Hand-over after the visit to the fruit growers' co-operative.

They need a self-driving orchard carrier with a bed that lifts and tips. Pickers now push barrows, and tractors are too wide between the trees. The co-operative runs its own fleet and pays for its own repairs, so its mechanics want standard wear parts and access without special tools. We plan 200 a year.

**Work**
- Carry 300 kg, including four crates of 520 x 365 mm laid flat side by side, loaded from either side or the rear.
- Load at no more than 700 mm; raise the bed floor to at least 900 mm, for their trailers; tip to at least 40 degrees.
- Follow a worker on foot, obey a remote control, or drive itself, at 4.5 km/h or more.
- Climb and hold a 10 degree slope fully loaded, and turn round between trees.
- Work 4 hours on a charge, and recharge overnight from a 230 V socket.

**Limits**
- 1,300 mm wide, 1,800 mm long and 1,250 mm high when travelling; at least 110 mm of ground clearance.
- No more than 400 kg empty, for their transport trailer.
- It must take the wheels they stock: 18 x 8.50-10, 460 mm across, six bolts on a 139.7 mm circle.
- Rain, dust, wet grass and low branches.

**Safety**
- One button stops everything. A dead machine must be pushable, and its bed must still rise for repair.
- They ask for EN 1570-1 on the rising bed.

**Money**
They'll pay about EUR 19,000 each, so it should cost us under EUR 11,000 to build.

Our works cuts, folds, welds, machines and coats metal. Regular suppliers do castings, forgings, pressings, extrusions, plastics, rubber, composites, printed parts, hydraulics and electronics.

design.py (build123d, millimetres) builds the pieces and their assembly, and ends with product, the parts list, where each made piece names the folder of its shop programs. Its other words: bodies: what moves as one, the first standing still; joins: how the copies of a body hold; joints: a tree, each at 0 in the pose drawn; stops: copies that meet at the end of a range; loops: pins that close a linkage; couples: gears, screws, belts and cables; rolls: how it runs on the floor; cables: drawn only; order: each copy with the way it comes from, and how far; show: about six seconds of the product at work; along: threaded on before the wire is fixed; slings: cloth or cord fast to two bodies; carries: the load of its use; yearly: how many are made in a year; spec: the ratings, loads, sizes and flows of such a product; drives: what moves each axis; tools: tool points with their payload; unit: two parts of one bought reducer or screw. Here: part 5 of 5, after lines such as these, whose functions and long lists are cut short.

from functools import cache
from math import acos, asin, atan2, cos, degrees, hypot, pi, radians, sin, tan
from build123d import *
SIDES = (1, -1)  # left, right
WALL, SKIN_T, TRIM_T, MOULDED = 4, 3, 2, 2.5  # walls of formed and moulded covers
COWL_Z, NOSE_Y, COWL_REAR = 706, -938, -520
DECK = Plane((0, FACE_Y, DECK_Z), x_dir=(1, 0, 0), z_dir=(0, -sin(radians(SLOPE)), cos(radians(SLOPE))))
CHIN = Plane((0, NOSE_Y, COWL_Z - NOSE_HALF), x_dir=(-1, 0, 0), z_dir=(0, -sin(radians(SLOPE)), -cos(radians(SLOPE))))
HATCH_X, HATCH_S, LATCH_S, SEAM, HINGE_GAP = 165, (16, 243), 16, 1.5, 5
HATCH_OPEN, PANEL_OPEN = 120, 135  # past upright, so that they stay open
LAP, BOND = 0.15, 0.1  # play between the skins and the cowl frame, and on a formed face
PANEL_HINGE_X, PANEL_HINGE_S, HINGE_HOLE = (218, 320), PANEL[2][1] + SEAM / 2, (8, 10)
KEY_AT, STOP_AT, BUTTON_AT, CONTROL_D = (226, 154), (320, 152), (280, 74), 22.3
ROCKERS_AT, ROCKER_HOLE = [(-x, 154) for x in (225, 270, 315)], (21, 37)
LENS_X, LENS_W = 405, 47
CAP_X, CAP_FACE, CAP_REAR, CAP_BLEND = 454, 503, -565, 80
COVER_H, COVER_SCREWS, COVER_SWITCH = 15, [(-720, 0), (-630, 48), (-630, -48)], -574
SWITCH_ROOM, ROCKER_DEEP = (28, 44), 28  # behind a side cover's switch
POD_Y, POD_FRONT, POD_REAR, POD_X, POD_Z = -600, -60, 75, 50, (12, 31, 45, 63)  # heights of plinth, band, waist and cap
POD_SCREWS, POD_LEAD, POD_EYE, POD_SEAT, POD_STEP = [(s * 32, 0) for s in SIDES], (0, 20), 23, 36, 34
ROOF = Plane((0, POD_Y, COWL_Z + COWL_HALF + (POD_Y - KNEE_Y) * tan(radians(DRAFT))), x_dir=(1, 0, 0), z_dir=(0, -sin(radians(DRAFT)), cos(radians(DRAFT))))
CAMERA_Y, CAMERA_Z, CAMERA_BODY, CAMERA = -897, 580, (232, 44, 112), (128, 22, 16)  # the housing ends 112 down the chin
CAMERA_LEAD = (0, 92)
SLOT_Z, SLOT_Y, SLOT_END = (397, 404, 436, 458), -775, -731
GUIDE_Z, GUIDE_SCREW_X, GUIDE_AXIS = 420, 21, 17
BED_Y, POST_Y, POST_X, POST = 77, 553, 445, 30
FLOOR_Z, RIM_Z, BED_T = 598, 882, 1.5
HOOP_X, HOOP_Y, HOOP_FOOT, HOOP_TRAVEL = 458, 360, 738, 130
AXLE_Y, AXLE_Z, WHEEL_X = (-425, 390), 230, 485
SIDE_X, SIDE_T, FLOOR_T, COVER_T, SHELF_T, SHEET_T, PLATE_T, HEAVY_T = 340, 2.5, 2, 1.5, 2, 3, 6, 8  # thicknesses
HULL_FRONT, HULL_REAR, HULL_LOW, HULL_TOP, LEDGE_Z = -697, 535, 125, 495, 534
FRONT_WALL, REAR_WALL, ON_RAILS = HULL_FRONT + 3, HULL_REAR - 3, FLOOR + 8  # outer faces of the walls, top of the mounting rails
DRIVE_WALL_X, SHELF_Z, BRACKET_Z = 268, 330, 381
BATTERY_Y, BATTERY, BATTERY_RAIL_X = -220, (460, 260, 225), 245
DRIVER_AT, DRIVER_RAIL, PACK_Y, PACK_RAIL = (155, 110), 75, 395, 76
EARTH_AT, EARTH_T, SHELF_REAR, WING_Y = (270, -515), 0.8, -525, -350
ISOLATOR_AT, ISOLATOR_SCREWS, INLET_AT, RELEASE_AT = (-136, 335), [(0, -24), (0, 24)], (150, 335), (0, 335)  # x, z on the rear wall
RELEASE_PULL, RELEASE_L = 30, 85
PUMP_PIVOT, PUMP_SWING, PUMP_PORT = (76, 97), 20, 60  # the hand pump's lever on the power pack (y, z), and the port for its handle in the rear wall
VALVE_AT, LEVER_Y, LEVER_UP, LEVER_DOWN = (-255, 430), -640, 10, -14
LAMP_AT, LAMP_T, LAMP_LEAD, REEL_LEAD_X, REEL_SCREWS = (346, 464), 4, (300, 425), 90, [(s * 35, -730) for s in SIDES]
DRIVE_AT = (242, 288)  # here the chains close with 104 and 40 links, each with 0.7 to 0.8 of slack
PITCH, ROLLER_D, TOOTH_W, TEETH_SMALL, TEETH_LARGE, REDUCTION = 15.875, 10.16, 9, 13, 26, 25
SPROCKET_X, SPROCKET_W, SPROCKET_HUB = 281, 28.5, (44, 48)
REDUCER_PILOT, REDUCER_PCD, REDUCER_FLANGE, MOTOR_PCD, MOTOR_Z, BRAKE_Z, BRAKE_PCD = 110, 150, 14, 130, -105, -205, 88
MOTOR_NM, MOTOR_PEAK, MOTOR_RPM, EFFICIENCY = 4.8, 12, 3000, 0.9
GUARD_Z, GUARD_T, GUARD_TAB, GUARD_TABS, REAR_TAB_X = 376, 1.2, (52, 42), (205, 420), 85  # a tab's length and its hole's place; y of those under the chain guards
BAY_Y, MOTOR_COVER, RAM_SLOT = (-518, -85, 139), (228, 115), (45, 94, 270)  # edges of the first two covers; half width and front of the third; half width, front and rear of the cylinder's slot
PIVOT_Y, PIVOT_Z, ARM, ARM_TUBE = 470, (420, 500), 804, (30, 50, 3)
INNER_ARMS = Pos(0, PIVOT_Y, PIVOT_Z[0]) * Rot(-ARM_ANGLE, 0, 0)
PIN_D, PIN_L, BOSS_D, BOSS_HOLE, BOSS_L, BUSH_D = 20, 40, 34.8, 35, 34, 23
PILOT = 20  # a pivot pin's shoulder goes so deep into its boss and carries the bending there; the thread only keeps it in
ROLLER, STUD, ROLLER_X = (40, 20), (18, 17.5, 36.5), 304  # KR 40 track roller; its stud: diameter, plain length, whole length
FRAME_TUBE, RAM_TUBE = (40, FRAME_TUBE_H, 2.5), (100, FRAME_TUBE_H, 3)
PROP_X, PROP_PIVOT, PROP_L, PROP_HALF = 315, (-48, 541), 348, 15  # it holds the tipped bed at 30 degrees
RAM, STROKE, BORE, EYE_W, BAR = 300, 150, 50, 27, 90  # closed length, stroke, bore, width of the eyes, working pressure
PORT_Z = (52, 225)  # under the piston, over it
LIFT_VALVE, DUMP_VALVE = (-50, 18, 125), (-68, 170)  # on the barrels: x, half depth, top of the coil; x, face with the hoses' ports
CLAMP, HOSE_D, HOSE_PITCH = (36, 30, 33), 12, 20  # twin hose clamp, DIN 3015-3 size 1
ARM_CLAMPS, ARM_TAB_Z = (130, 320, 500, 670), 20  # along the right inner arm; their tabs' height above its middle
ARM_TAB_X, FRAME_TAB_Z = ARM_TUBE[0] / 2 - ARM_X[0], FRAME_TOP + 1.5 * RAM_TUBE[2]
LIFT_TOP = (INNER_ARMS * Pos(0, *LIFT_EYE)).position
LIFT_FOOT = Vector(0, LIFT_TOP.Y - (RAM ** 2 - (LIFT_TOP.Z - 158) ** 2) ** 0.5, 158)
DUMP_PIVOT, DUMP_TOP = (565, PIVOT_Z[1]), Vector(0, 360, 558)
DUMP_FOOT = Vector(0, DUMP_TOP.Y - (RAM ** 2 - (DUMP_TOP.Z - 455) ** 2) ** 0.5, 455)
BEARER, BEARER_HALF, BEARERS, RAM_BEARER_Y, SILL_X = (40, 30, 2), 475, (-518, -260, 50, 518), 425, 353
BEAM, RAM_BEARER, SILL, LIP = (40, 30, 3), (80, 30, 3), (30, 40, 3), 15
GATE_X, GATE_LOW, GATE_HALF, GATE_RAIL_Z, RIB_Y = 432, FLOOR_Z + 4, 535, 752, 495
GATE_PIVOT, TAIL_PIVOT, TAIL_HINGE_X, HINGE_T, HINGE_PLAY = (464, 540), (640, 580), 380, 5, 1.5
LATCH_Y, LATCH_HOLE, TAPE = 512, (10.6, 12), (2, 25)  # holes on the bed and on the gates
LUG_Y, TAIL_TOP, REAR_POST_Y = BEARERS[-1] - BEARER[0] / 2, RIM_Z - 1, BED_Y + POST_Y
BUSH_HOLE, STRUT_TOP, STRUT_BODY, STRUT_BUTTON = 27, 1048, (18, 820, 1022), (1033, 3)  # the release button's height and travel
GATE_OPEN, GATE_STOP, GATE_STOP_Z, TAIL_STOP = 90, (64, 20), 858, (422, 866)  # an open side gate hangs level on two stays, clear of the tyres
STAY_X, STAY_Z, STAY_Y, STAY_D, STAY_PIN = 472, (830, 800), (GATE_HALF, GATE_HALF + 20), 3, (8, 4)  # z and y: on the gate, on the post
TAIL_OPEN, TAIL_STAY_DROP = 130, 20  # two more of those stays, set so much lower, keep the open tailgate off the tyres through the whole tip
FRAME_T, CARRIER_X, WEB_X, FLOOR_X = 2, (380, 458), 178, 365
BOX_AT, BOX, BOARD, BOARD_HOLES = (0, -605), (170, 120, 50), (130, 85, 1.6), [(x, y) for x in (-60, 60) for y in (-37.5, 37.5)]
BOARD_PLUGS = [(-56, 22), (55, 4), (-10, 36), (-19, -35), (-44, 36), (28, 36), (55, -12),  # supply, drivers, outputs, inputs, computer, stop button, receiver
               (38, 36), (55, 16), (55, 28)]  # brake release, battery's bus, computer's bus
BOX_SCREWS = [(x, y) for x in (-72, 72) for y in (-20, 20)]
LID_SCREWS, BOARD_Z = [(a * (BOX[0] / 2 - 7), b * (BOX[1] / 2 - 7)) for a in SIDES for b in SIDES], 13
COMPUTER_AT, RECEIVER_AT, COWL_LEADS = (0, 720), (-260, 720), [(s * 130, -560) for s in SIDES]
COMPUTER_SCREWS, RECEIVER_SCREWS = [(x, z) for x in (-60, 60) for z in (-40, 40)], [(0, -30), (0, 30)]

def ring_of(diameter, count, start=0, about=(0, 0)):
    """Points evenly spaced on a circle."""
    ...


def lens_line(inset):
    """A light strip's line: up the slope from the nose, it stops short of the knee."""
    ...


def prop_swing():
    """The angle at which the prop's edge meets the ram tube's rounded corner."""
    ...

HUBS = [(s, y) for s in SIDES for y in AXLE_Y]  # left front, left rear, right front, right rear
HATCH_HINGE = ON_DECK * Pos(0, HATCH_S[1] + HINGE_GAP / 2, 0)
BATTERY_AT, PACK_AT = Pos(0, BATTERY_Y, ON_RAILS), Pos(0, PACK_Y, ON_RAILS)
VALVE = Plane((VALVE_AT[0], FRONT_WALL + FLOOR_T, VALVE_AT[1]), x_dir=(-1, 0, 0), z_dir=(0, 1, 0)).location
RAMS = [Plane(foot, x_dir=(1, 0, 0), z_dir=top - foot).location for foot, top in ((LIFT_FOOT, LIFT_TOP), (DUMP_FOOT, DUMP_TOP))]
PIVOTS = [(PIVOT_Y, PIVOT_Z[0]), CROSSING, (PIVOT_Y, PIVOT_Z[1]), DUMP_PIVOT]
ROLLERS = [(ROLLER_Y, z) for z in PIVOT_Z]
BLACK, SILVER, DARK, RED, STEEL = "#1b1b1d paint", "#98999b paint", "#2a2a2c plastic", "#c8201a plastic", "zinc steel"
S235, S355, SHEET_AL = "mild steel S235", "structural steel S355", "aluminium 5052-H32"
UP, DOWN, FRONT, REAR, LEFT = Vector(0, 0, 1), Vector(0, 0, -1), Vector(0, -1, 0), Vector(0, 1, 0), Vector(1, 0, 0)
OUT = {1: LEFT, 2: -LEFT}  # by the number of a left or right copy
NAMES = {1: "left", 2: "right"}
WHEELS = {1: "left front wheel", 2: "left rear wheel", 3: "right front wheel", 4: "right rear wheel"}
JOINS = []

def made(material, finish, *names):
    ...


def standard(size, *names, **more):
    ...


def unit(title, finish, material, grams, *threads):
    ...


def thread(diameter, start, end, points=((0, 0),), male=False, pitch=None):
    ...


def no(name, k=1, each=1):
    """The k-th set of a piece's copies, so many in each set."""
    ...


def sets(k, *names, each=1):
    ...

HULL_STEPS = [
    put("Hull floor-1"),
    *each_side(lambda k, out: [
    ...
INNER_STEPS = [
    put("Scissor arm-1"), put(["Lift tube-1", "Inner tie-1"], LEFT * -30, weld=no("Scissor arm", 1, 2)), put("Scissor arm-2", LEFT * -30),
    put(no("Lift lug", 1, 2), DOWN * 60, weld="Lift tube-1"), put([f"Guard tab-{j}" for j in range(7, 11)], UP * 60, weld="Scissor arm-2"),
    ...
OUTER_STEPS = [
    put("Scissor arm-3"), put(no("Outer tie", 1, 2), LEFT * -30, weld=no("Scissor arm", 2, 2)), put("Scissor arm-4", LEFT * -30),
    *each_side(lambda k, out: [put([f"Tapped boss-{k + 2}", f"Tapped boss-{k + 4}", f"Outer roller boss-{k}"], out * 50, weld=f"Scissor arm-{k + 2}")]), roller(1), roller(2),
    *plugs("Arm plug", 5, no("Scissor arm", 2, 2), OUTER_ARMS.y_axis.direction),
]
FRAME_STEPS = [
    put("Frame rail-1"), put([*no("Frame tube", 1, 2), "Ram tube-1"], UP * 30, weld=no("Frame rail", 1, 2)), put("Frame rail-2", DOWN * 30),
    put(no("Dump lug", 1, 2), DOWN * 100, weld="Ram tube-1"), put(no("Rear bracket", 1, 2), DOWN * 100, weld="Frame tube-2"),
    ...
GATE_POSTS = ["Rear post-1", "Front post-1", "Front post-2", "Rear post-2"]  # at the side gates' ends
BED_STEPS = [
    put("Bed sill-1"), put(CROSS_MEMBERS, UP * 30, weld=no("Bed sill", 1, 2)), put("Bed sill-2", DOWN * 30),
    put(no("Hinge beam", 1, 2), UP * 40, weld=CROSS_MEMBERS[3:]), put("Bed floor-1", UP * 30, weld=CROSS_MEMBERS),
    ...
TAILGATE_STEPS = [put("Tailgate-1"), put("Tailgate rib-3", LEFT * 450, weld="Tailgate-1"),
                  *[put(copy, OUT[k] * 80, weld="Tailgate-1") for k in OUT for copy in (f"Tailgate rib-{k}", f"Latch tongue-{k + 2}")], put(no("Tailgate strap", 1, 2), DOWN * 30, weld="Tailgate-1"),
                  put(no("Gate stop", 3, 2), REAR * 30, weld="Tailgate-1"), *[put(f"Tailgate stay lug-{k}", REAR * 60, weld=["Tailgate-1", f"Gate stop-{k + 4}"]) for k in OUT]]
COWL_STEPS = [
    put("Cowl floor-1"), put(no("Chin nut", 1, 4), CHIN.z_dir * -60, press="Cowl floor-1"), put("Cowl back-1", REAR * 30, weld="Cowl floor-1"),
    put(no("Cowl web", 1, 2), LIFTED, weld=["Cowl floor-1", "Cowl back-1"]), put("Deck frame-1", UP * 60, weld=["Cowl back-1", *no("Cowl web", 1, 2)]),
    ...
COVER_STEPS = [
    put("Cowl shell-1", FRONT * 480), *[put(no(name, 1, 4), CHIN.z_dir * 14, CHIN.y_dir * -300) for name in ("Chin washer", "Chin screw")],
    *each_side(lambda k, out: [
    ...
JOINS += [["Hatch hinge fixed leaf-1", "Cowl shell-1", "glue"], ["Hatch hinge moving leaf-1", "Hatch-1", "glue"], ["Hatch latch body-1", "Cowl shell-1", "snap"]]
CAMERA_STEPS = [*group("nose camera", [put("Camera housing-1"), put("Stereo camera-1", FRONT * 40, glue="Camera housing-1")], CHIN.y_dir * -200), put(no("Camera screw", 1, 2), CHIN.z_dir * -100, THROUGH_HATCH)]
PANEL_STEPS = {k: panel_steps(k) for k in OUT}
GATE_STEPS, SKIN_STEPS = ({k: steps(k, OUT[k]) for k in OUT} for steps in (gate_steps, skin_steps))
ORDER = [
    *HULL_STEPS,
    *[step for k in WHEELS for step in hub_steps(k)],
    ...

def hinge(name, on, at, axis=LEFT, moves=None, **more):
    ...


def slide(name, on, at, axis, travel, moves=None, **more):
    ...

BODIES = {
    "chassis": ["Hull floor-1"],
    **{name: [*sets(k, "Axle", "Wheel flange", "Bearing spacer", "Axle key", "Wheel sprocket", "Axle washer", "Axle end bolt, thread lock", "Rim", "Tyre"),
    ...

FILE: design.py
# Shut, the gates and the tailgate are held by the latch pins, and the switch panels by magnets; "hand" is how they open
# Open, the gates and the tailgate hang on their stays, and the hatch and the panels lean on their hinges' stops.
JOINTS = [
    *[hinge(name, "chassis", (s * WHEEL_X, y, AXLE_Z)) for name, (s, y) in zip(WHEELS.values(), HUBS)],
    *[hinge(f"{side} {part}", "chassis", (OUT[k].X * x, *DRIVE_AT)) for k, side in NAMES.items() for part, x in (("drive shaft", SPROCKET_X), ("rotor", DRIVE_WALL_X + MOTOR_Z))],
    *[hinge(name, on, (0, *at), -LEFT) for name, on, at in zip(("inner arms", "outer arms", "lift frame", "bed"), ("chassis", "inner arms", "outer arms", "lift frame"), PIVOTS)],
    *[hinge(f"roller {2 * j + k}", on, (OUT[k].X * ROLLER_X, *ROLLERS[j])) for j, on in enumerate(("outer arms", "inner arms")) for k in OUT],
    hinge("lift barrel", "chassis", LIFT_FOOT), slide("lift", "lift barrel", LIFT_FOOT, (LIFT_TOP - LIFT_FOOT).normalized(), [0, STROKE], "lift rod"),
    hinge("dump barrel", "lift frame", DUMP_FOOT), slide("dump", "dump barrel", DUMP_FOOT, (DUMP_TOP - DUMP_FOOT).normalized(), [0, STROKE], "dump rod"),
    *[joint for k, side in NAMES.items() for joint in (
        *[slide(f"{side} {end} latch pin", "bed", (OUT[k].X * POST_X, y, RIM_Z), UP, [0, 60], loose=True) for end, y in (("rear", REAR_POST_Y), ("front", BED_Y - LATCH_Y))],
        hinge(f"{side} gate", "bed", (OUT[k].X * GATE_PIVOT[0], BED_Y, GATE_PIVOT[1]), REAR * OUT[k].X, range=[0, GATE_OPEN], holds_by="hand"),
        slide(f"{side} hoop", f"{side} gate", (OUT[k].X * HOOP_X, BED_Y, RIM_Z), UP, [-HOOP_TRAVEL, 0], holds_by=sets(k, "Gas strut tube", "Gas strut rod"),
              after={f"{side} strut button": STRUT_BUTTON[1]}),
        slide(f"{side} strut button", f"{side} hoop", (OUT[k].X * HOOP_X, BED_Y, STRUT_BUTTON[0]), FRONT * OUT[k].X, [0, STRUT_BUTTON[1]], holds_by="hand"),
        hinge(f"{side} panel", "chassis", DECK.from_local_coords((OUT[k].X * sum(PANEL_HINGE_X) / 2, PANEL_HINGE_S, 5)), -LEFT, range=[0, PANEL_OPEN], holds_by="hand"))],
    hinge("tailgate", "bed", (0, *TAIL_PIVOT), -LEFT, range=[0, TAIL_OPEN], holds_by="hand"),
    hinge("hand pump", "chassis", (PACK_AT * Pos(0, *PUMP_PIVOT)).position, range=[0, 2 * PUMP_SWING], holds_by="hand"),
    hinge("prop", "lift frame", (PROP_X, *PROP_PIVOT), -LEFT, range=[0, prop_swing()], holds_by="hand", after={"dump": STROKE}),
    slide("brake release", "chassis", (RELEASE_AT[0], REAR_WALL, RELEASE_AT[1]), REAR, [0, RELEASE_PULL], holds_by=["Brake release knob-1", "Brake release sleeve-1"]),
    hinge("hatch", "chassis", (HATCH_HINGE * Pos(0, 0, 1.5)).position, -LEFT, range=[0, HATCH_OPEN], holds_by="hand", after={"hatch latch": 180}),
    hinge("hatch latch", "chassis", DECK.from_local_coords((0, LATCH_S, 0)), DECK.z_dir, holds_by=["Hatch latch knob-1", "Hatch latch body-1"]),
    hinge("selector", "chassis", VALVE.position, REAR, range=[LEVER_DOWN - LEVER_UP, 0], holds_by=["Selector lever-1", "Selector valve-1"]),
    hinge("wire guide", "chassis", (0, SLOT_Y - GUIDE_AXIS, GUIDE_Z), UP, range=[-60, 60], holds_by="load"),
]
RATIO = REDUCTION * TEETH_LARGE / TEETH_SMALL
RAM_PARTS = {"lift": sets(1, "Lift barrel", "Lift rod"), "dump": sets(1, "Cylinder barrel", "Cylinder rod")}
RAM_FORCE = BAR / 10 * pi * BORE ** 2 / 4
MOTOR = "sealed brushless motor 48 V 1.5 kW 3000 rpm, IP65, with Hall sensors and encoder"
REDUCER = "planetary reducer 25:1, size 115, hollow output 25"
BRAKE = "enclosed spring-applied brake 8 N m, 48 V 25 W, IP65, with hand release"
CYLINDER = "double-acting hydraulic cylinder 50 bore x 160 stroke with position sensor and pilot-operated load-holding valve"
LIFT_CYLINDER = "single-acting hydraulic cylinder 50 bore x 160 stroke with position sensor, breather and normally closed solenoid holding valve 12 V 8 W with flow limiter"
PACK = "hydraulic power pack 48 V 0.8 kW, power up 120 bar and power down 50 bar, with start relay, relief, check and lowering valves and emergency hand pump"
STRUT, GUIDE = "locking gas spring 18/8, 130 stroke, 60 N, with release button", "wire guide with angle sensor"
SELECTOR = "3/2 spool diverter valve G1/4 with lever, 24 degree throw, detents and position switch"
RELEASE, TRACK_ROLLER = "locking pull control 22 mm, 30 stroke, for two Bowden cables, with positive-opening contact 12 V 4 A", "stud track roller KR 40 PP, 40 x 20, M18 x 1.5"
PIECES = {
    **made(S235, BLACK, "Hull floor", "Hull side", "Front doubler", "Rear doubler", "Drive wall", "Drive tie", "Hull band", "Left cheek", "Right cheek", "Battery rail",
           "Short rail", "Power shelf", "Cowl ledge", "Bumper bracket", "Lamp bracket", "Cable rail", "Rest block", "Guard tab", "Inner tie", "Outer tie", "Bed floor", "Bed bearer",
           "Front post", "Rear post", "Hoop foot", "Post cap", "Front hoop", "Gate lug", "Tailgate lug", "Tailgate stay lug", "Gate panel", "Gate rail", "Gate rib", "Gate strap", "Tailgate",
           "Tailgate rib", "Tailgate strap", "Latch tongue", "Gate stop", "Gate stay lug", "Post stay lug", "Side hoop", "Hoop tab", "Jack block"),
    **made(S355, BLACK, "Base tube", "Base lug", "Roller track", "Scissor arm", "Lift tube", "Lift lug", "Tapped boss", "Inner roller boss", "Outer roller boss", "Bush boss", "Frame rail",
           "Frame tube", "Prop lug", "Bed prop", "Ram tube", "Dump lug", "Rear bracket", "Bed sill", "Rear bearer", "Ram bearer", "Hinge beam", "Ram lug", "Bed hinge lug", "Wheel flange"),
    **made(S235, STEEL, "Bearing spacer", "Axle washer"),
    **made("alloy steel 42CrMo4", "blackened steel", "Axle", "Drive shaft", "Drive sprocket"),
    **made("steel C45", "blackened steel", "Wheel sprocket"),
    **made("cast iron", BLACK, "Axle housing"),
    **made("aluminium 6061-T6", BLACK, "Bearing cap"),
    **made("acetal (POM)", DARK, "Chain slipper"),
    **made("acetal (POM)", RED, "Selector knob"),
    **made("rubber EPDM", "black rubber", "Battery mat"),
    **made(SHEET_AL, BLACK, "Cowl floor", "Cowl back", "Cowl web", "Deck frame", "Lamp carrier", "Cowl side", "Chain guard", "Battery cover", "Driver cover", "Motor cover"),
    **made(SHEET_AL, SILVER, "Left panel", "Right panel", "Strip filler"),
    **made("ASA", SILVER, "Cowl shell", "Cowl shoulder", "Corner cap", "Gate skin", "Hatch", "Camera housing", "Pod base"),
    **made("ASA", DARK, "Bumper", "Gate trim", "Side cover", "Pod cap"),
    **made("acrylic", "#f4f6f8 plastic", "Light strip"),
    **made("PA12", BLACK, "Stop guard"),
    **made("FR4", "green", "Controller board"),
    **standard("ISO4017 M12x20", "Wheel bolt", finish="brass"),  # yellow zinc
    **standard("ISO4017 M6x20", "Cap bolt, thread lock", finish="blackened steel"),  # all blackened fasteners are black zinc
    **standard("ISO4017 M12x30", "Axle end bolt, thread lock"), **standard("ISO4017 M8x50", "Jack screw"), **standard("ISO4017 M12x20", "Sight plug", finish="blackened steel"),
    **standard("ISO4762 M8x20", "Motor screw, thread lock"), **standard("ISO4762 M6x40", "Brake screw, thread lock", "Clamp screw, thread lock"), **standard("ISO4762 M6x20", "Reducer screw, thread lock", "Clevis screw"),
    **standard("ISO4762 M6x16", "Bumper screw"), **standard("ISO4762 M6x12", "Valve screw, thread lock", "Reel screw", "Rail screw, thread lock", "Shelf screw, thread lock"),
    **standard("ISO4762 M6x10", "Cowl screw, thread lock", "Earth screw"), **standard("ISO7380 M6x8", "Guard screw, thread lock"),
    **standard("ISO7380 M5x10", "Chin screw", "Bay screw", "Slipper screw, thread lock"), **standard("ISO7380 M4x12", "Guide screw", "Deck hinge screw"),
    **standard("ISO7380 M4x10", "Lamp screw", "Lid screw", "Case screw", "Isolator screw", "Panel hinge screw"), **standard("ISO7380 M3x6", "Board screw"),
    **standard("TAPPING 4.2x16", "Cover screw", "Camera screw", "Pod screw"),
    **standard("ISO7040 M16", "Cylinder nut"), **standard("ISO7040 M10", "Housing nut"), **standard("ISO7040 M8", "Strut nut", "Prop nut"), **standard("ISO7040 M6", "Clevis nut", finish="blackened steel"),
    **standard("ISO4032 M8", "Hinge nut", "Jack nut"), **standard("ISO7089 M6", "Bumper washer", "Cowl washer", finish="blackened steel"),
    **standard("CLINCH M5", "Chin nut", "Bay nut"), **standard("CLINCH M6", "Shelf nut", "Bumper nut"),
    **standard("BEARING 6205", "Shaft bearing inner ring", "Shaft bearing outer ring"),
    "Axle bearing inner ring": unit("ball bearing 6206-2RS, 30 x 62 x 16", "steel", "bearing steel 100Cr6", 60),
    "Axle bearing outer ring": unit("ball bearing 6206-2RS, 30 x 62 x 16", "steel", "bearing steel 100Cr6", 140),
    "Axle seal": unit("double-lip shaft seal 38 x 62 x 7", "black rubber", "rubber NBR", 20),
    "Axle key": unit("parallel key DIN 6885 A 8 x 7 x 56", "steel", "steel C45", 24),
    "Shaft key": unit("parallel key DIN 6885 A 8 x 7 x 110, cold drawn", "steel", "steel C45", 47),
    "Rim": unit("wheel 18 x 8.50-10, lugged tyre on a 10 x 7 rim", BLACK, S235, 3500),
    "Tyre": unit("wheel 18 x 8.50-10, lugged tyre on a 10 x 7 rim", "black rubber", "rubber", 5500),
    "Reducer case": unit(REDUCER, "aluminium", "aluminium 6061-T6", 2900, thread(8, MOTOR_Z, MOTOR_Z + 14, ring_of(MOTOR_PCD, 4, 45))),
    "Reducer output": unit(REDUCER, "steel", "alloy steel 42CrMo4", 1500),
    "Reducer input": unit(REDUCER, "steel", "alloy steel 42CrMo4", 250),
    "Motor stator": unit(MOTOR, BLACK, "aluminium 6061-T6", 3300, thread(6, BRAKE_Z, BRAKE_Z + 14, ring_of(BRAKE_PCD, 3, 90))),
    "Motor rotor": unit(MOTOR, "steel", "steel C45", 1900),
    "Brake coil": unit(BRAKE, STEEL, S235, 1200),
    "Brake disc": unit(BRAKE, "steel", S235, 150),
    "Front chain": unit("roller chain ISO 606 10B-1, 104 links", "blackened steel", "steel C45", 1560),
    "Rear chain": unit("roller chain ISO 606 10B-1, 40 links", "blackened steel", "steel C45", 600),
    **{name: unit(f"shoulder screw ISO 7379 20 x {shoulder}, M16, hard chrome plated", "chrome", "alloy steel 42CrMo4", grams, thread(16, -shoulder, -shoulder - 22, male=True))
       for name, shoulder, grams in (("Pivot pin, thread lock", PIN_L + PILOT, 250), ("Cylinder pin", PIN_L, 200))},
    "Housing bolt": unit("coach bolt ISO 8678 M10 x 35, 8.8", STEEL, "bolt steel 23MnB4", 30, thread(10, -4, -35, male=True)),
    "Stay screw, thread lock": unit("shoulder screw 8 x 4, M6, low head", STEEL, "alloy steel 42CrMo4", 6, thread(6, -STAY_PIN[1], -STAY_PIN[1] - PLATE_T, male=True)),
    "Gate stay": unit("wire rope stay 3 mm with two eyelets, 390 long, 5 kN", "stainless steel", "stainless steel wire rope", 25),
    "Latch pin": unit("ball-lock pin 10 x 15 with lanyard", BLACK, "stainless steel 304", 45),
    "Gate pin": unit("ball-lock pin 8 x 15 with 10 x 10 sleeve and lanyard", "stainless steel", "stainless steel 304", 45),
    "Stay pin": unit("ball-lock pin 6 x 10 with 8 x 4 sleeve, low head and lanyard", "stainless steel", "stainless steel 304", 15),
    "Lock pin": unit("ball-lock pin 10 x 50 with lanyard, 100 kN in double shear", "stainless steel", "stainless steel 420", 60),
    "Rest pad": unit("rubber pad 80 x 25 x 10, 80 Shore A", "black rubber", "rubber NBR", 26),
    "Bed pad": unit("rubber pad 80 x 25 x 4, 80 Shore A", "black rubber", "rubber NBR", 10),
    "Pivot bush": unit("self-lubricating flanged bush ISO 3547 20 x 23 x 11.5, PTFE on bronze", "phosphor bronze", "phosphor bronze", 12),
    "Plain bush": unit("self-lubricating bush ISO 3547 20 x 23 x 25, PTFE on bronze", "phosphor bronze", "phosphor bronze", 20),
    "Bearing spring": unit("crest-to-crest wave spring 51 x 44, 6 free, 100 N at 3", "stainless steel", "stainless spring steel 301", 5),
    "Hose clamp": unit("twin hose clamp DIN 3015-3, 2 x 12, with its plates", DARK, "PP", 45),
    "Oil nipple": unit("lubricating nipple DIN 71412 A M6", "brass", "brass", 4, thread(6, 0, -8, male=True)),
    "Pump port plug": unit("blind grommet 60", "black rubber", "rubber EPDM", 20),
    "Prop pin": unit("shoulder screw ISO 7379 10 x 20, M8", "blackened steel", "alloy steel 42CrMo4", 26, thread(8, -20, -33, male=True)),
    "Brake release sleeve": unit(RELEASE, STEEL, S235, 140, thread(22, 0, -14, male=True, pitch=1)),
    "Brake release knob": unit(RELEASE, DARK, "PA6", 60),
    "Hinge pin": unit("shoulder screw ISO 7379 10 x 10, M8", "blackened steel", "alloy steel 42CrMo4", 20, thread(8, -10, -23, male=True)),
    "Roller stud": unit(TRACK_ROLLER, "steel", "bearing steel 100Cr6", 130, thread(STUD[0], -STUD[1], -STUD[2], male=True, pitch=1.5)),  # set with thread lock
    "Roller ring": unit(TRACK_ROLLER, "steel", "bearing steel 100Cr6", 120),
    "Cylinder barrel": unit(CYLINDER, BLACK, S355, 2800),
    "Cylinder rod": unit(CYLINDER, "chrome", "steel C45", 1600),
    "Lift barrel": unit(LIFT_CYLINDER, BLACK, S355, 2800),
    "Lift rod": unit(LIFT_CYLINDER, "chrome", "steel C45", 1600),
    "Hydraulic power pack": unit(PACK, BLACK, "aluminium 6061-T6", 11400),
    "Hand pump lever": unit(PACK, STEEL, S235, 130),
    "Selector valve": unit(SELECTOR, STEEL, S235, 900, thread(6, 0, 14, [(s * 20, 0) for s in SIDES])),
    "Selector lever": {**unit(SELECTOR, STEEL, S235, 250), "threads": [{"male": True, "d": 10, "pitch": 1.5, "from": [160, 0, LEVER_Y - FRONT_WALL - FLOOR_T], "to": [135, 0, LEVER_Y - FRONT_WALL - FLOOR_T]}]},
    "Gas strut tube": unit(STRUT, BLACK, S235, 150),
    "Gas strut rod": unit(STRUT, "chrome", "steel C45", 100, thread(8, GATE_LOW + BED_T, GATE_LOW + BED_T - 14, male=True)),
    "Gas strut button": unit(STRUT, BLACK, S235, 5),
    "Hoop bush": unit("clip bush for a 22 tube in a 27 hole", DARK, "acetal (POM)", 6),
    "Strut bush": unit("clip bush for an 18 tube in a 27 hole", DARK, "acetal (POM)", 9),
    "Skin tape": unit("acrylic foam tape 25 x 2, 980 long", "grey rubber", "foam", 35),

    **{f"{name} plug": unit(f"ribbed tube plug {wide} x {high}, wall {wall}", DARK, "HDPE", grams) for name, (wide, high, wall), grams in (
        ("Arm", ARM_TUBE, 4), ("Frame", FRAME_TUBE, 4), ("Ram tube", RAM_TUBE, 10), ("Bearer", BEARER, 4), ("Beam", BEAM, 4), ("Ram bearer", RAM_BEARER, 7))},
    "Magnet catch": unit("magnetic catch 30 N", DARK, "PA6", 15),
    "Catch strike": unit("strike plate 24 x 14 x 2", STEEL, S235, 5),
    "Mains inlet": unit("sealed mains inlet 230 V 10 A with earth, fuse and cap, 22 mm", DARK, "PA6", 45, thread(22, 0, -14, male=True, pitch=1)),
    "Earth lock washer": unit("serrated lock washer DIN 6798 A 6.4", STEEL, S235, 0.4),
    "Chin washer": unit("mudguard washer 5.3 x 20 x 1", STEEL, S235, 2),
    "Earth lug": unit("crimp ring terminal M6 for 2.5 mm2", "brass", "brass", 2),
    "Battery": unit("lithium iron phosphate battery 51.2 V 55 Ah with management, protection, thermistor and sealed plugs", "#30343a paint", "aluminium 5052-H32", 26000),
    "Motor driver": unit("sealed brushless motor driver 48 V, 40 A rated, 100 A peak, IP65, CAN, with brake output and safe torque off", "aluminium", "aluminium 6061-T6", 1100),
    "Charger": unit("sealed battery charger 58.4 V 10 A", "aluminium", "aluminium 6061-T6", 2400),
    "Converter": unit("sealed DC converter 48 V to 12 V 15 A, fused, with enable input", "aluminium", "aluminium 6061-T6", 400),
    "Contactor": unit("sealed contactor 48 V 200 A with precharge and terminal covers, 12 V coil", DARK, "PA6-GF30", 450),
    "Isolator": unit("sealed battery isolator switch 48 V 200 A with terminal covers", RED, "PA6-GF30", 300, thread(4, 0, 10, ISOLATOR_SCREWS)),
    "Main fuse": unit("fuse 58 V 150 A in a covered holder", DARK, "PA6-GF30", 150),
    "Rear lamp": unit("LED lamp, red and green, 12 V 2 W", DARK, "PC", 40),
    "Wire reel": unit("draw-wire encoder 2.5 m with spring reel, 12 V", DARK, "aluminium 6061-T6", 700, thread(4, 0, -10, [(s * GUIDE_SCREW_X, 0) for s in SIDES]),
                      [{"male": False, "d": 6, "pitch": 1, "from": [x, BRACKET_Z - GUIDE_Z, SLOT_Y + WALL - y], "to": [x, BRACKET_Z - GUIDE_Z + 12, SLOT_Y + WALL - y]} for x, y in REEL_SCREWS]),
    "Wire guide fork": unit(GUIDE, BLACK, "aluminium 6061-T6", 35),
    "Wire guide swivel": unit(GUIDE, "blackened steel", "stainless steel 304", 60),
    "Grommet": unit("cable grommet 36 x 28", "black rubber", "rubber EPDM", 5),
    "Lead grommet": unit("cable grommet 12 x 6", "black rubber", "rubber EPDM", 1),
    "Controller box": unit("die-cast enclosure 170 x 120 x 46 with sealed sockets and vent", "aluminium", "aluminium A380", 420, thread(3, BOARD_Z, 5, BOARD_HOLES), thread(4, 0, 10, BOX_SCREWS),
                           thread(4, BOX[2] - 4, BOX[2] - 14, LID_SCREWS)),
    "Controller lid": unit("die-cast enclosure lid 170 x 120 with gasket", "aluminium", "aluminium A380", 200),
    "Navigation computer": unit("fanless computer 12 V 25 W with CAN, inertial sensor and satellite receiver", "#30343a paint", "aluminium 6061-T6", 1000, thread(4, 0, 10, COMPUTER_SCREWS)),
    "Radio receiver": unit("remote-control receiver 12 V with stop relay, CAN", DARK, "ABS", 200, thread(4, 0, 10, RECEIVER_SCREWS)),
    "LED strip": unit("LED strip, red and green, 12 V 6 W", "white plastic", "silicone", 50),
    "Bed switch": unit("sealed rocker switch 12 V, raise and lower, sprung back to off", DARK, "PA6", 25),
    "Rocker switch": unit("sealed rocker switch 12 V 10 A", DARK, "PA6", 25),
    "Satellite antenna": unit("active satellite patch antenna 40 x 40", DARK, "ABS", 45),
    "Pod camera": unit("sealed camera 12 V 2 W", DARK, "PC", 25),
    "Stereo camera": unit("sealed stereo camera 5 V 3 W", "#141416 plastic", "PC", 70),
    "Hatch hinge fixed leaf": unit("continuous hinge 306 long with 120 degree stop", SILVER, "aluminium 6063-T6", 25),
    "Hatch hinge moving leaf": unit("continuous hinge 306 long with 120 degree stop", SILVER, "aluminium 6063-T6", 25),
    "Hatch latch body": unit("snap-in turn button with detent", DARK, "PA6", 1),
    "Hatch latch knob": unit("snap-in turn button with detent", DARK, "PA6", 4),
    **{f"Panel hinge {name} leaf": unit("surface hinge 28 x 30 with 135 degree stop", BLACK, "zinc", 16, thread(4, 0, 6, [(s * HINGE_HOLE[0], leaf * HINGE_HOLE[1]) for s in SIDES]))
       for name, leaf in (("fixed", 1), ("moving", -1))},
    "Key switch": unit("key switch 22 mm, 12 V 10 A", DARK, "PA6", 60, thread(22, 0, -14, male=True, pitch=1)),
    "Emergency stop button": unit("emergency stop button 22 mm, twist release, two break contacts", RED, "PA6", 50, thread(22, 0, -14, male=True, pitch=1)),
    "Push button": unit("push button 22 mm, 12 V", DARK, "PA6", 25, thread(22, 0, -14, male=True, pitch=1)),
    "Push button cap": unit("push button 22 mm, 12 V", RED, "PA6", 4),
    **{name: unit("panel nut M22 x 1", DARK, "PA6", 2, thread(22, 0, -4, pitch=1)) for name in ("Switch nut", "Wall nut")},
}


def cable(diameter, colour, *route, bend=None):
    """Straight runs and bends of over three diameters' radius. A point lies on the chassis, unless a body's name stands before it; a radius may follow it."""
    route = [p if isinstance(p, list) else ["chassis", p] for p in route]
    points = [Vector(p[1]) for p in route]
    ways = [(b - a).normalized() for a, b in zip(points, points[1:])]
    through = [[route[0][0], points[0], ways[0]]]
    for (body, _, *radius), point, come, go in zip(route[1:], points[1:], ways, ways[1:]):
        lead = (*radius, bend or 3.1 * diameter)[0] * tan(radians(come.get_angle(go)) / 2)
        through += [[body, point - come * lead, come], [body, point + go * lead, go]] if lead > 0.01 else [[body, point, go]]
    return {"d": diameter, "finish": f"{colour} rubber", "through": [*through, [route[-1][0], points[-1], ways[-1]]]}


def hose(*route):
    """Compact DN6 hose, which may be bent to 45."""
    return cable(HOSE_D, "black", *route, bend=50)


def from_controller(side, socket, lead):
    """From a socket of the controller down through that side's grommet into the front bay."""
    x, y = [*ring_of(18, 6, about=COWL_LEADS[side < 0]), COWL_LEADS[side < 0]][lead]
    return (side * SOCKET_X, socket, SOCKET_Z), (side * SOCKET_X, socket, SOCKET_Z + 30), (x, y, SOCKET_Z + 30), (x, y, 500 - 6 * lead)


def to_rail(x, z):
    """Down from the front bay, under the covers' lip, and to that height on the nearer cable rail."""
    entry, rail = max(z, SHELF_Z + 14), RAIL_X if x > 0 else -RAIL_X
    return (x, BAY_Y[0] - 12, 440), (x, BAY_Y[0] - 12, entry), (x, -490, entry), (x, -440, z), (rail, -385, z)


def up_the_scissor(off):
    """Up through the motor cover's right rear corner, through the inner arm's clamps, and in a free loop back to the clamp under the ram tube.
    The loop is widest with the lift down, so the lift only slackens it. off is the way from the clamps' middle to the loop's outside."""
    x, inner, high, z = ARM_TAB_X + GUARD_TAB[1] - off, DUMP_VALVE[0] + off, ARM_TAB_Z + CLAMP[2] / 2, FRAME_TAB_Z - CLAMP[2] / 2
    radius = (inner - x) / 2 - 1
    nose = ARM_CLAMPS[-1] + LOOP_LEG + radius
    knee, first, *loop = [(INNER_ARMS * Pos(at, -along, high)).position for at, along in ((x, -40), (x, ARM_CLAMPS[0]), (x, nose), (inner, nose))]
    return ((x, HOSE_Y, HOSE_Z), (x, knee.Y, HOSE_Z), ["chassis", knee, 50], ["inner arms", first], *[["inner arms", corner, radius] for corner in loop],
            *[["lift frame", (inner, y, z)] for y in (-85, 110)])


def on_barrel(name, *points):
    """Points in a cylinder's own axes."""
    return [[f"{name} barrel", (RAMS[name == "dump"] * Pos(*point)).position] for point in points]


def to_dump_valve(off):
    return *up_the_scissor(off), *on_barrel("dump", *[(DUMP_VALVE[0] + off, 0, DUMP_VALVE[1] - before) for before in (50, 0)])


def board_lead(x, y):
    """Inside the controller, from the nearer socket to a connector of the board."""
    wall, floor = BOX[0] / 2 - 2.5, LEDGE_Z + FRAME_T
    return cable(3, "grey", (wall if x > 0 else -wall, BOX_AT[1] + 0.9 * y, floor + 34), (x, BOX_AT[1] + y, floor + 34), (x, BOX_AT[1] + y, floor + BOARD_Z + BOARD[2]))


def panel_lead(side, at, below, k, *start):
    """From the controller, or from another start, round the panel's hinge to a switch."""
    body, x = f"{NAMES[1 + (side < 0)]} panel", at[0]
    on_panel = [[body, DECK.from_local_coords(p)] for p in ((x, 200, -below - 16), (*at, -below - 16), (*at, -below))]
    start = start or [(side * out, -632 + 6 * k, SOCKET_Z - 10) for out in (SOCKET_X + 6, 150)]
    return cable(4, "black", *start, (side * 150, -632 + 6 * k, 760 + 8 * k), (x, -632, 760 + 8 * k), (x, -632, 840), *on_panel)


RAIL_X, OVER_MOTORS, SOCKET_X, SOCKET_Z = DRIVE_WALL_X - 8, DRIVE_AT[1] + 74, BOX[0] / 2 + 6, LEDGE_Z + FRAME_T + 38
DRIVER_FRONT, DRIVER_TOP, RELAY_Z, BLOCK_TOP = DRIVER_AT[1] - 65, ON_RAILS + 55, ON_RAILS + 150, ON_RAILS + 135
PLUG_Y, PLUG_Z, ISOLATOR_Y = BATTERY_Y - BATTERY[1] / 2 - 25, ON_RAILS + 175, REAR_WALL - FLOOR_T - 53
HOSE_Y, HOSE_Z, LOOP_LEG = 410, BLOCK_TOP + 51, 75
TO_SENSOR = [(-reach, -reach, 120) for reach in (45, 21.2)]  # on each barrel
STRIP_END = lens_line(WALL + LAP + FRAME_T + 3)[-1]

# Supply rails
#   51.2 V, 150 A: battery, main fuse, contactor, then both motor drivers (100 A peak each) and the power pack (25 A), all in 25 mm2; the return goes through the isolator.
#   51.2 V, 4 A: main fuse to converter. 58.4 V, 10 A: charger to the battery's charge port. 230 V, 3 A: fused inlet to charger, whose earth is bonded to the hull.
#   12 V, 15 A: converter to controller. The key switch has a lead of its own to the converter's enable input, so nothing draws current with the key off.
#   On the controller one 5 A fuse feeds the computer and its cameras (2.5 A), another the coils, lamps, receiver and sensors (3.9 A).
# Each motor has its phases, encoder and brake on its own driver; the drivers, the battery, the receiver and the computer each have a plug on the controller's CAN bus.
# The controller switches the lamps, the contactor, the pump's relay, the lowering valve and the lift's holding valve, and reads the reel, the switches, the selector
# and both cylinders' sensors. It tips the bed only with the lift down and the robot level, as the computer reports it, and holds the drives while the bed is off its pads.
# It moves the bed only while a bed switch is held, and halts the descent until the switch is pressed again: the lift 85 above its pads, the tipped bed at 28 and at 3 degrees.
# The stop button, the brake release's contact and the receiver's relay lie in series in the 12 V feed of the contactor, the pump's relay, both valves and the drivers'
# safe-torque-off inputs: when one opens, the drives lose power and the bed stops where it is, whatever the processor does. So the robot can't drive with its brakes released.
# Leads of 8 mm and less have two or more cores, but for the converter's and the earth's. Their plugs and the ties every 200 mm aren't drawn
# The lift sinks by its weight while the lowering valve and its holding valve are both fed; the bed is driven both ways, as its load can pass over the hinge.
# Without power, the hand pump raises the lift for its lock pins, or the bed for its prop.
CABLES = [
    cable(9, "red", (-65, PLUG_Y, PLUG_Z), (-65, -430, PLUG_Z), (-75, -490, 345), (-75, -560, 345), (-75, -560, 408), (-202, -560, 408), (-202, -560, 373)),  # battery to fuse
    cable(9, "red", (-258, -560, 373), (-258, -560, 430), (-24, -565, 430), (-24, -565, 398)),  # fuse to contactor
    cable(9, "red", (4, -565, 398), (4, -565, 428), (62, -565, 428), (62, -565, 345), (62, -480, 345), (190, -410, 316), (RAIL_X, -375, 316), (RAIL_X, 5, 316), (200, 5, 160), (200, DRIVER_FRONT, 160)),
    cable(9, "black", (-95, PLUG_Y, PLUG_Z), (-95, -405, PLUG_Z), (-RAIL_X, -405, 322), (-RAIL_X, -60, 322), (ISOLATOR_AT[0] - 14, 20, 335), (ISOLATOR_AT[0] - 14, 130, OVER_MOTORS),
          (ISOLATOR_AT[0] - 14, 320, OVER_MOTORS), (ISOLATOR_AT[0] - 14, 370, ISOLATOR_AT[1]), (ISOLATOR_AT[0] - 14, ISOLATOR_Y, ISOLATOR_AT[1])),  # return
    cable(9, "black", *[(ISOLATOR_AT[0] + 14, y, z) for y, z in ((ISOLATOR_Y, ISOLATOR_AT[1]), (318, ISOLATOR_AT[1]), (318, 160), (DRIVER_FRONT + 130, 160))]),
    *[cable(9, colour, (-91, y, 160), (91, y, 160)) for colour, y in (("red", 150), ("black", 165))],  # driver to driver
    *[cable(9, colour, (x, DRIVER_FRONT + 130, 160), (x, 320, 160), (x, 320, 322), (x, PACK_Y, 322), (x, PACK_Y, RELAY_Z)) for colour, x in (("red", 100), ("black", 115))],  # power pack
    cable(5, "red", (-258, -567, 369), (-258, -655, 369), (-120, -655, 352), (-44, -655, 352)),  # converter
    cable(5, "black", (-200, DRIVER_FRONT, 172), (-200, 15, 172), (-RAIL_X, 15, 290), (-RAIL_X, -430, 290), (-92, -470, 290), (-92, -490, 340), (-92, -625, 340), (-44, -625, 345)),
    cable(6, "black", (110, -542, 348), (110, -350, 348)),  # charger
    cable(8, "black", (INLET_AT[0], REAR_WALL - 30, INLET_AT[1]), (INLET_AT[0], 400, INLET_AT[1]), (INLET_AT[0], 330, OVER_MOTORS), (INLET_AT[0], 130, OVER_MOTORS + 7),
          (RAIL_X, -20, OVER_MOTORS + 7), (RAIL_X, -542, OVER_MOTORS + 7)),  # mains
    cable(4, "green", (225, -542, 345), (225, EARTH_AT[1], SHELF_Z + EARTH_T + 3), (EARTH_AT[0] - 20, EARTH_AT[1], SHELF_Z + EARTH_T + 3)),  # earth
    *[lead for s in SIDES for lead in (
        *[cable(diameter, colour, (s * x, y, DRIVER_TOP), (s * x, y, DRIVE_AT[1] + 65), (s * x, DRIVE_AT[0] - 22, DRIVE_AT[1] + 65))
          for diameter, colour, x, y in ((11, "orange", 101, 80), (5, "grey", 114, 100))],  # phases, encoder
        cable(5, "black", (s * 91, 135, 170), (s * 52, 135, 170), (s * 52, 135, DRIVE_AT[1] - 20), (s * 52, DRIVE_AT[0] - 48, DRIVE_AT[1] - 20)),  # brake
        cable(5, "grey", (s * 4, REAR_WALL - RELEASE_L, RELEASE_AT[1]), (s * 4, 380, RELEASE_AT[1]), (s * 4, 330, DRIVE_AT[1]), *[(s * x, DRIVE_AT[0] + s * 59, DRIVE_AT[1]) for x in (4, 39)]),  # its release
        cable(4, "black", *from_controller(s, -610, 3 * (s < 0)), *[(s * 326, y, z) for y, z in ((BAY_Y[0] - 12, 478), (BAY_Y[0] - 12, 340), (505, 340))],
              *[(s * LAMP_LEAD[0], y, LAMP_LEAD[1]) for y in (505, 552)], (s * 318, 552, LAMP_AT[1]), (s * 334, 552, LAMP_AT[1])),  # rear lamp
        cable(4, "black", (s * (SOCKET_X + 6), -612, SOCKET_Z - 18), (s * 160, -612, SOCKET_Z - 18), (s * 160, -640, 610), (s * (LENS_X + LENS_W / 2), -680, 610),
              (s * (LENS_X + LENS_W / 2), STRIP_END[0] - 2, COWL_Z + STRIP_END[1] + 0.7)),  # LED strip
        cable(3, "black", (s * SOCKET_X, -638, SOCKET_Z), (s * SOCKET_X, -638, COWL_Z), (s * 300, -638, COWL_Z), (s * 440, COVER_SWITCH, COWL_Z),
              (s * (CAP_FACE + BOND + COVER_H - 4 - ROCKER_DEEP), COVER_SWITCH, COWL_Z)))],  # bed switch
    cable(6, "grey", *from_controller(1, -602, 2), *to_rail(125, 358), (RAIL_X, -30, 358), (130, 5, 300), (130, 5, 170), (130, DRIVER_FRONT, 170)),  # CAN bus and safe torque off
    cable(6, "grey", (91, 110, 150), (-91, 110, 150)),
    cable(4, "grey", *from_controller(-1, -602, 0), *to_rail(-104, 350)[:3], (-104, -350, 350)),  # battery's bus
    cable(4, "black", *from_controller(1, -578, 5), *to_rail(155, 334), (RAIL_X, 40, 334), (200, 150, OVER_MOTORS), (200, 455, OVER_MOTORS), (0, 455, OVER_MOTORS),
          (0, 455, RELEASE_AT[1] + 10)),  # brake release's contact
    cable(6, "black", *from_controller(1, -594, 1), *to_rail(140, 346), (RAIL_X, 30, 346), (185, 150, OVER_MOTORS), (185, PACK_Y, OVER_MOTORS), (185, PACK_Y, RELAY_Z - 8),
          (130, PACK_Y, RELAY_Z - 8)),  # pump relay and lowering valve
    cable(6, "red", *from_controller(1, -586, 3), (20, -645, 466), (24, -645, 375)),  # 12 V
    cable(5, "grey", *from_controller(1, -618, 4), (REEL_LEAD_X, -640, GUIDE_Z), (REEL_LEAD_X, -735, GUIDE_Z), (55, -735, GUIDE_Z)),  # wire reel
    cable(2.5, "grey", (0, SLOT_Y + WALL, GUIDE_Z + 5.5), (0, SLOT_Y, GUIDE_Z + 5.5)),  # the guide's angle sensor shares its lead
    cable(1, "grey", (0, SLOT_Y + WALL, GUIDE_Z), (0, SLOT_Y - GUIDE_AXIS + 13, GUIDE_Z)),
    cable(4, "black", *from_controller(-1, -594, 5), (-58, -582, 455), (-58, -582, 365), (-39, -582, 365)),  # contactor coil
    cable(4, "grey", *from_controller(-1, -578, 4), (-235, -615, 470), (-235, -615, 385), (-270, -672, 380), (-270, -672, 400)),  # selector's switch
    cable(4, "grey", *from_controller(-1, -586, 1), *to_rail(-116, 300), (-RAIL_X, -50, 300), (-150, 40, 300), *on_barrel("lift", *TO_SENSOR)),
    cable(4, "black", *from_controller(-1, -571, 6), *to_rail(-135, 313.5), (-RAIL_X, -45, 313.5), (-130, 40, 313.5),
          *on_barrel("lift", *[(LIFT_VALVE[0], 0, LIFT_VALVE[2] + above) for above in (30, 0)])),  # lift's holding valve
    cable(4, "grey", *from_controller(-1, -618, 2), *to_rail(-128, 308), (-RAIL_X, 110, 308), (-235, 150, OVER_MOTORS), (-235, 330, OVER_MOTORS),
          *up_the_scissor(CLAMP[0] / 2 + 4), *on_barrel("dump", *TO_SENSOR)),  # tied to the outer hose
    *[board_lead(*at) for at in BOARD_PLUGS],
    cable(6, "grey", (SOCKET_X, -630, SOCKET_Z), (SOCKET_X, -630, 625), (60, -545, 625), (60, -545, 665)),  # computer's supply
    cable(5, "grey", (SOCKET_X, -571, SOCKET_Z), (SOCKET_X, -571, 596), (30, -545, 612), (30, -545, 665)),  # computer's bus
    cable(5, "grey", (-SOCKET_X, -630, SOCKET_Z), (-SOCKET_X, -630, 630), (RECEIVER_AT[0], -600, 630), (RECEIVER_AT[0], -540, 630), (RECEIVER_AT[0], -540, 670)),
    *[cable(3, "black", *[ROOF.from_local_coords(p) for p in (start, (start[0], POD_LEAD[1], start[2]), (start[0], POD_LEAD[1], -50))], (10 * start[0], -545, 810), (10 * start[0], -545, 775))
      for start in ((-2, 5, POD_SEAT + 8), (2, POD_FRONT + 16, POD_EYE))],  # antenna and pod camera
    cable(4, "black", (0, CAMERA_Y + CAMERA[2] + 0.5, CAMERA_Z - 4), *[CHIN.from_local_coords((*CAMERA_LEAD, z)) for z in (8, -40)], (0, -620, 720), (6, -575, 720)),
    panel_lead(1, KEY_AT, 44, 0, (44, -630, 350), (66, -630, 350), (66, -630, 430), *[(*COWL_LEADS[0], z) for z in (455, 640)], (150, -640, 700)),  # converter's enable input
    panel_lead(1, STOP_AT, 44, 1), panel_lead(1, BUTTON_AT, 32, 2),
    *[panel_lead(-1, at, ROCKER_DEEP, k) for k, at in enumerate(ROCKERS_AT)],
    # Hoses, G1/4: power pack to selector valve, from there to each cylinder, and from the pack to the dump cylinder's rod side; they stand among the cables, without their fittings
    hose((-20, 375, BLOCK_TOP), (-20, 375, 352), (-185, 375, OVER_MOTORS), (-185, 130, OVER_MOTORS), (-RAIL_X, -20, 367), (-RAIL_X, -400, 367), (-160, -480, 367), (-160, -600, 367),
         (-160, -672, 445), (-225, -672, 445)),
    hose((VALVE_AT[0], -672, 460), (VALVE_AT[0], -672, 515), (-146, -672, 515), (-146, -590, 340), (-146, -480, 340), (-RAIL_X, -410, 340), (-RAIL_X, -55, 340), (-110, -45, 305),
         *on_barrel("lift", *[(LIFT_VALVE[0], -LIFT_VALVE[1] - before, PORT_Z[0]) for before in (75, 0)])),
    hose((-225, -672, 415), (-174, -672, 415), (-174, -600, 353.5), (-174, -480, 353.5), (-RAIL_X, -405, 353.5), (-RAIL_X, 50, 353.5), (-200, 160, OVER_MOTORS), (-200, 330, OVER_MOTORS),
         *to_dump_valve(HOSE_PITCH / 2)),
    hose((20, HOSE_Y, BLOCK_TOP), (20, HOSE_Y, HOSE_Z), *to_dump_valve(-HOSE_PITCH / 2)),
]

product = {
    "name": "Autonomous orchard transport robot with scissor lift and tipping bed",
    "yearly": 200,
    "pieces": PIECES,
    "bodies": BODIES,
    "joins": JOINS,
    "joints": JOINTS,
    "stops": [
        *[stop for k, side in NAMES.items() for stop in (
            {"joint": f"{side} gate", "at": 0, "between": [f"Gate stop-{2 * k}", GATE_POSTS[2 * k - 1]]},
            *[{"joint": f"{side} strut button", "at": at, "between": sets(k, "Gas strut button", "Gas strut tube")} for at in (0, STRUT_BUTTON[1])],
            *[{"joint": f"{side} hoop", "at": at, "between": sets(k, "Gas strut tube", "Gas strut rod")} for at in (0, -HOOP_TRAVEL)],
            {"joint": f"{side} panel", "at": 0, "between": [f"{side.title()} panel-1", "Deck frame-1"]},
            {"joint": f"{side} panel", "at": PANEL_OPEN, "between": sets(2 * k, "Panel hinge moving leaf", "Panel hinge fixed leaf")})],
        *[{"joint": name, "at": STROKE, "between": parts[::-1]} for name, parts in RAM_PARTS.items()],
        *[{"joint": "hand pump", "at": at, "between": ["Hand pump lever-1", "Hydraulic power pack-1"]} for at in (0, 2 * PUMP_SWING)],
        {"joint": "lift", "at": 0, "between": ["Frame rail-1", "Rest pad-1"]},
        {"joint": "dump", "at": 0, "between": ["Bed bearer-1", "Bed pad-1"]},
        {"joint": "prop", "at": 0, "between": ["Bed prop-1", "Frame rail-1"]},
        {"joint": "prop", "at": prop_swing(), "between": ["Bed prop-1", "Ram tube-1"]},
        *[{"joint": "brake release", "at": at, "between": ["Brake release knob-1", "Brake release sleeve-1"]} for at in (0, RELEASE_PULL)],
        {"joint": "tailgate", "at": 0, "between": ["Gate stop-5", "Rear post-1"]},
        {"joint": "hatch", "at": 0, "between": ["Hatch-1", "Deck frame-1"]},
        {"joint": "hatch", "at": HATCH_OPEN, "between": sets(1, "Hatch hinge moving leaf", "Hatch hinge fixed leaf")},
        *[{"joint": "selector", "at": at, "between": ["Selector lever-1", "Right cheek-1"]} for at in (0, LEVER_DOWN - LEVER_UP)],
    ],
    "slings": [[stay, "bed", gate] for k, gate in enumerate(("left gate", "right gate", "tailgate"), 1) for stay in no("Gate stay", k, 2)],
    "loops": [
        *[{"between": [track, f"roller {2 * j + k}"], "type": "slot", "at": (OUT[k].X * (ROLLER_X + ROLLER[1] / 2), *ROLLERS[j]), "axis": LEFT, "along": REAR}
          for j, track in enumerate(("chassis", "lift frame")) for k in OUT],
        {"between": ["lift rod", "inner arms"], "at": LIFT_TOP, "axis": LEFT},
        {"between": ["dump rod", "bed"], "at": DUMP_TOP, "axis": LEFT},
    ],
    "couples": [couple for k, side in NAMES.items() for couple in (
        {"follows": f"{side} drive shaft", "drive": f"{side} rear wheel", "between": [f"Drive sprocket-{k + 2}", f"Wheel sprocket-{2 * k}"], "belt": f"Rear chain-{k}"},
        {"follows": f"{side} front wheel", "drive": f"{side} drive shaft", "between": [f"Wheel sprocket-{2 * k - 1}", f"Drive sprocket-{k}"], "belt": f"Front chain-{k}"},
        {"follows": f"{side} rotor", "drive": f"{side} drive shaft", "ratio": REDUCTION, "between": sets(k, "Reducer input", "Reducer output"), "unit": True})],
    "rolls": {"along": FRONT, "wheels": [[name, f"Tyre-{k}"] for k, name in WHEELS.items()]},
    "drives": [
        *[{"joint": f"{side} rear wheel", "by": sets(k, "Motor stator", "Motor rotor"), "rated": MOTOR_NM * RATIO * EFFICIENCY, "peak": MOTOR_PEAK * RATIO * EFFICIENCY,
           "speed": MOTOR_RPM * 6 / RATIO, "brake": True} for k, side in NAMES.items()],
        # A cylinder has no brake: the valve on its barrel holds it
        *[{"joint": name, "by": parts, "rated": round(RAM_FORCE), "peak": round(RAM_FORCE * 120 / BAR), "speed": 13, "brake": True} for name, parts in RAM_PARTS.items()],
    ],
    "tools": [{"on": "Bed floor-1", "at": (0, BED_Y, FLOOR_Z + BED_T), "payload_kg": 300}],
    "carries": [{"on": ["Bed floor-1"], "newtons": 2943}],
    "cables": CABLES,
    "order": ORDER,
    "show": [
        {"move": {"roll": 800}, "seconds": 1.5},
        {"move": {"lift": STROKE}, "seconds": 1.2},
        {"move": {"lift": 0}, "seconds": 0.9},
        {"move": {"selector": LEVER_DOWN - LEVER_UP}, "seconds": 0.3},
        {"move": {"dump": STROKE}, "seconds": 1.2},
        {"move": {"dump": 0}, "seconds": 0.9},
    ],
    "spec": {"grams": 300000, "volts": 48, "watts": 600, "run_hours": 4, "use": "vehicle, outdoor"},
}
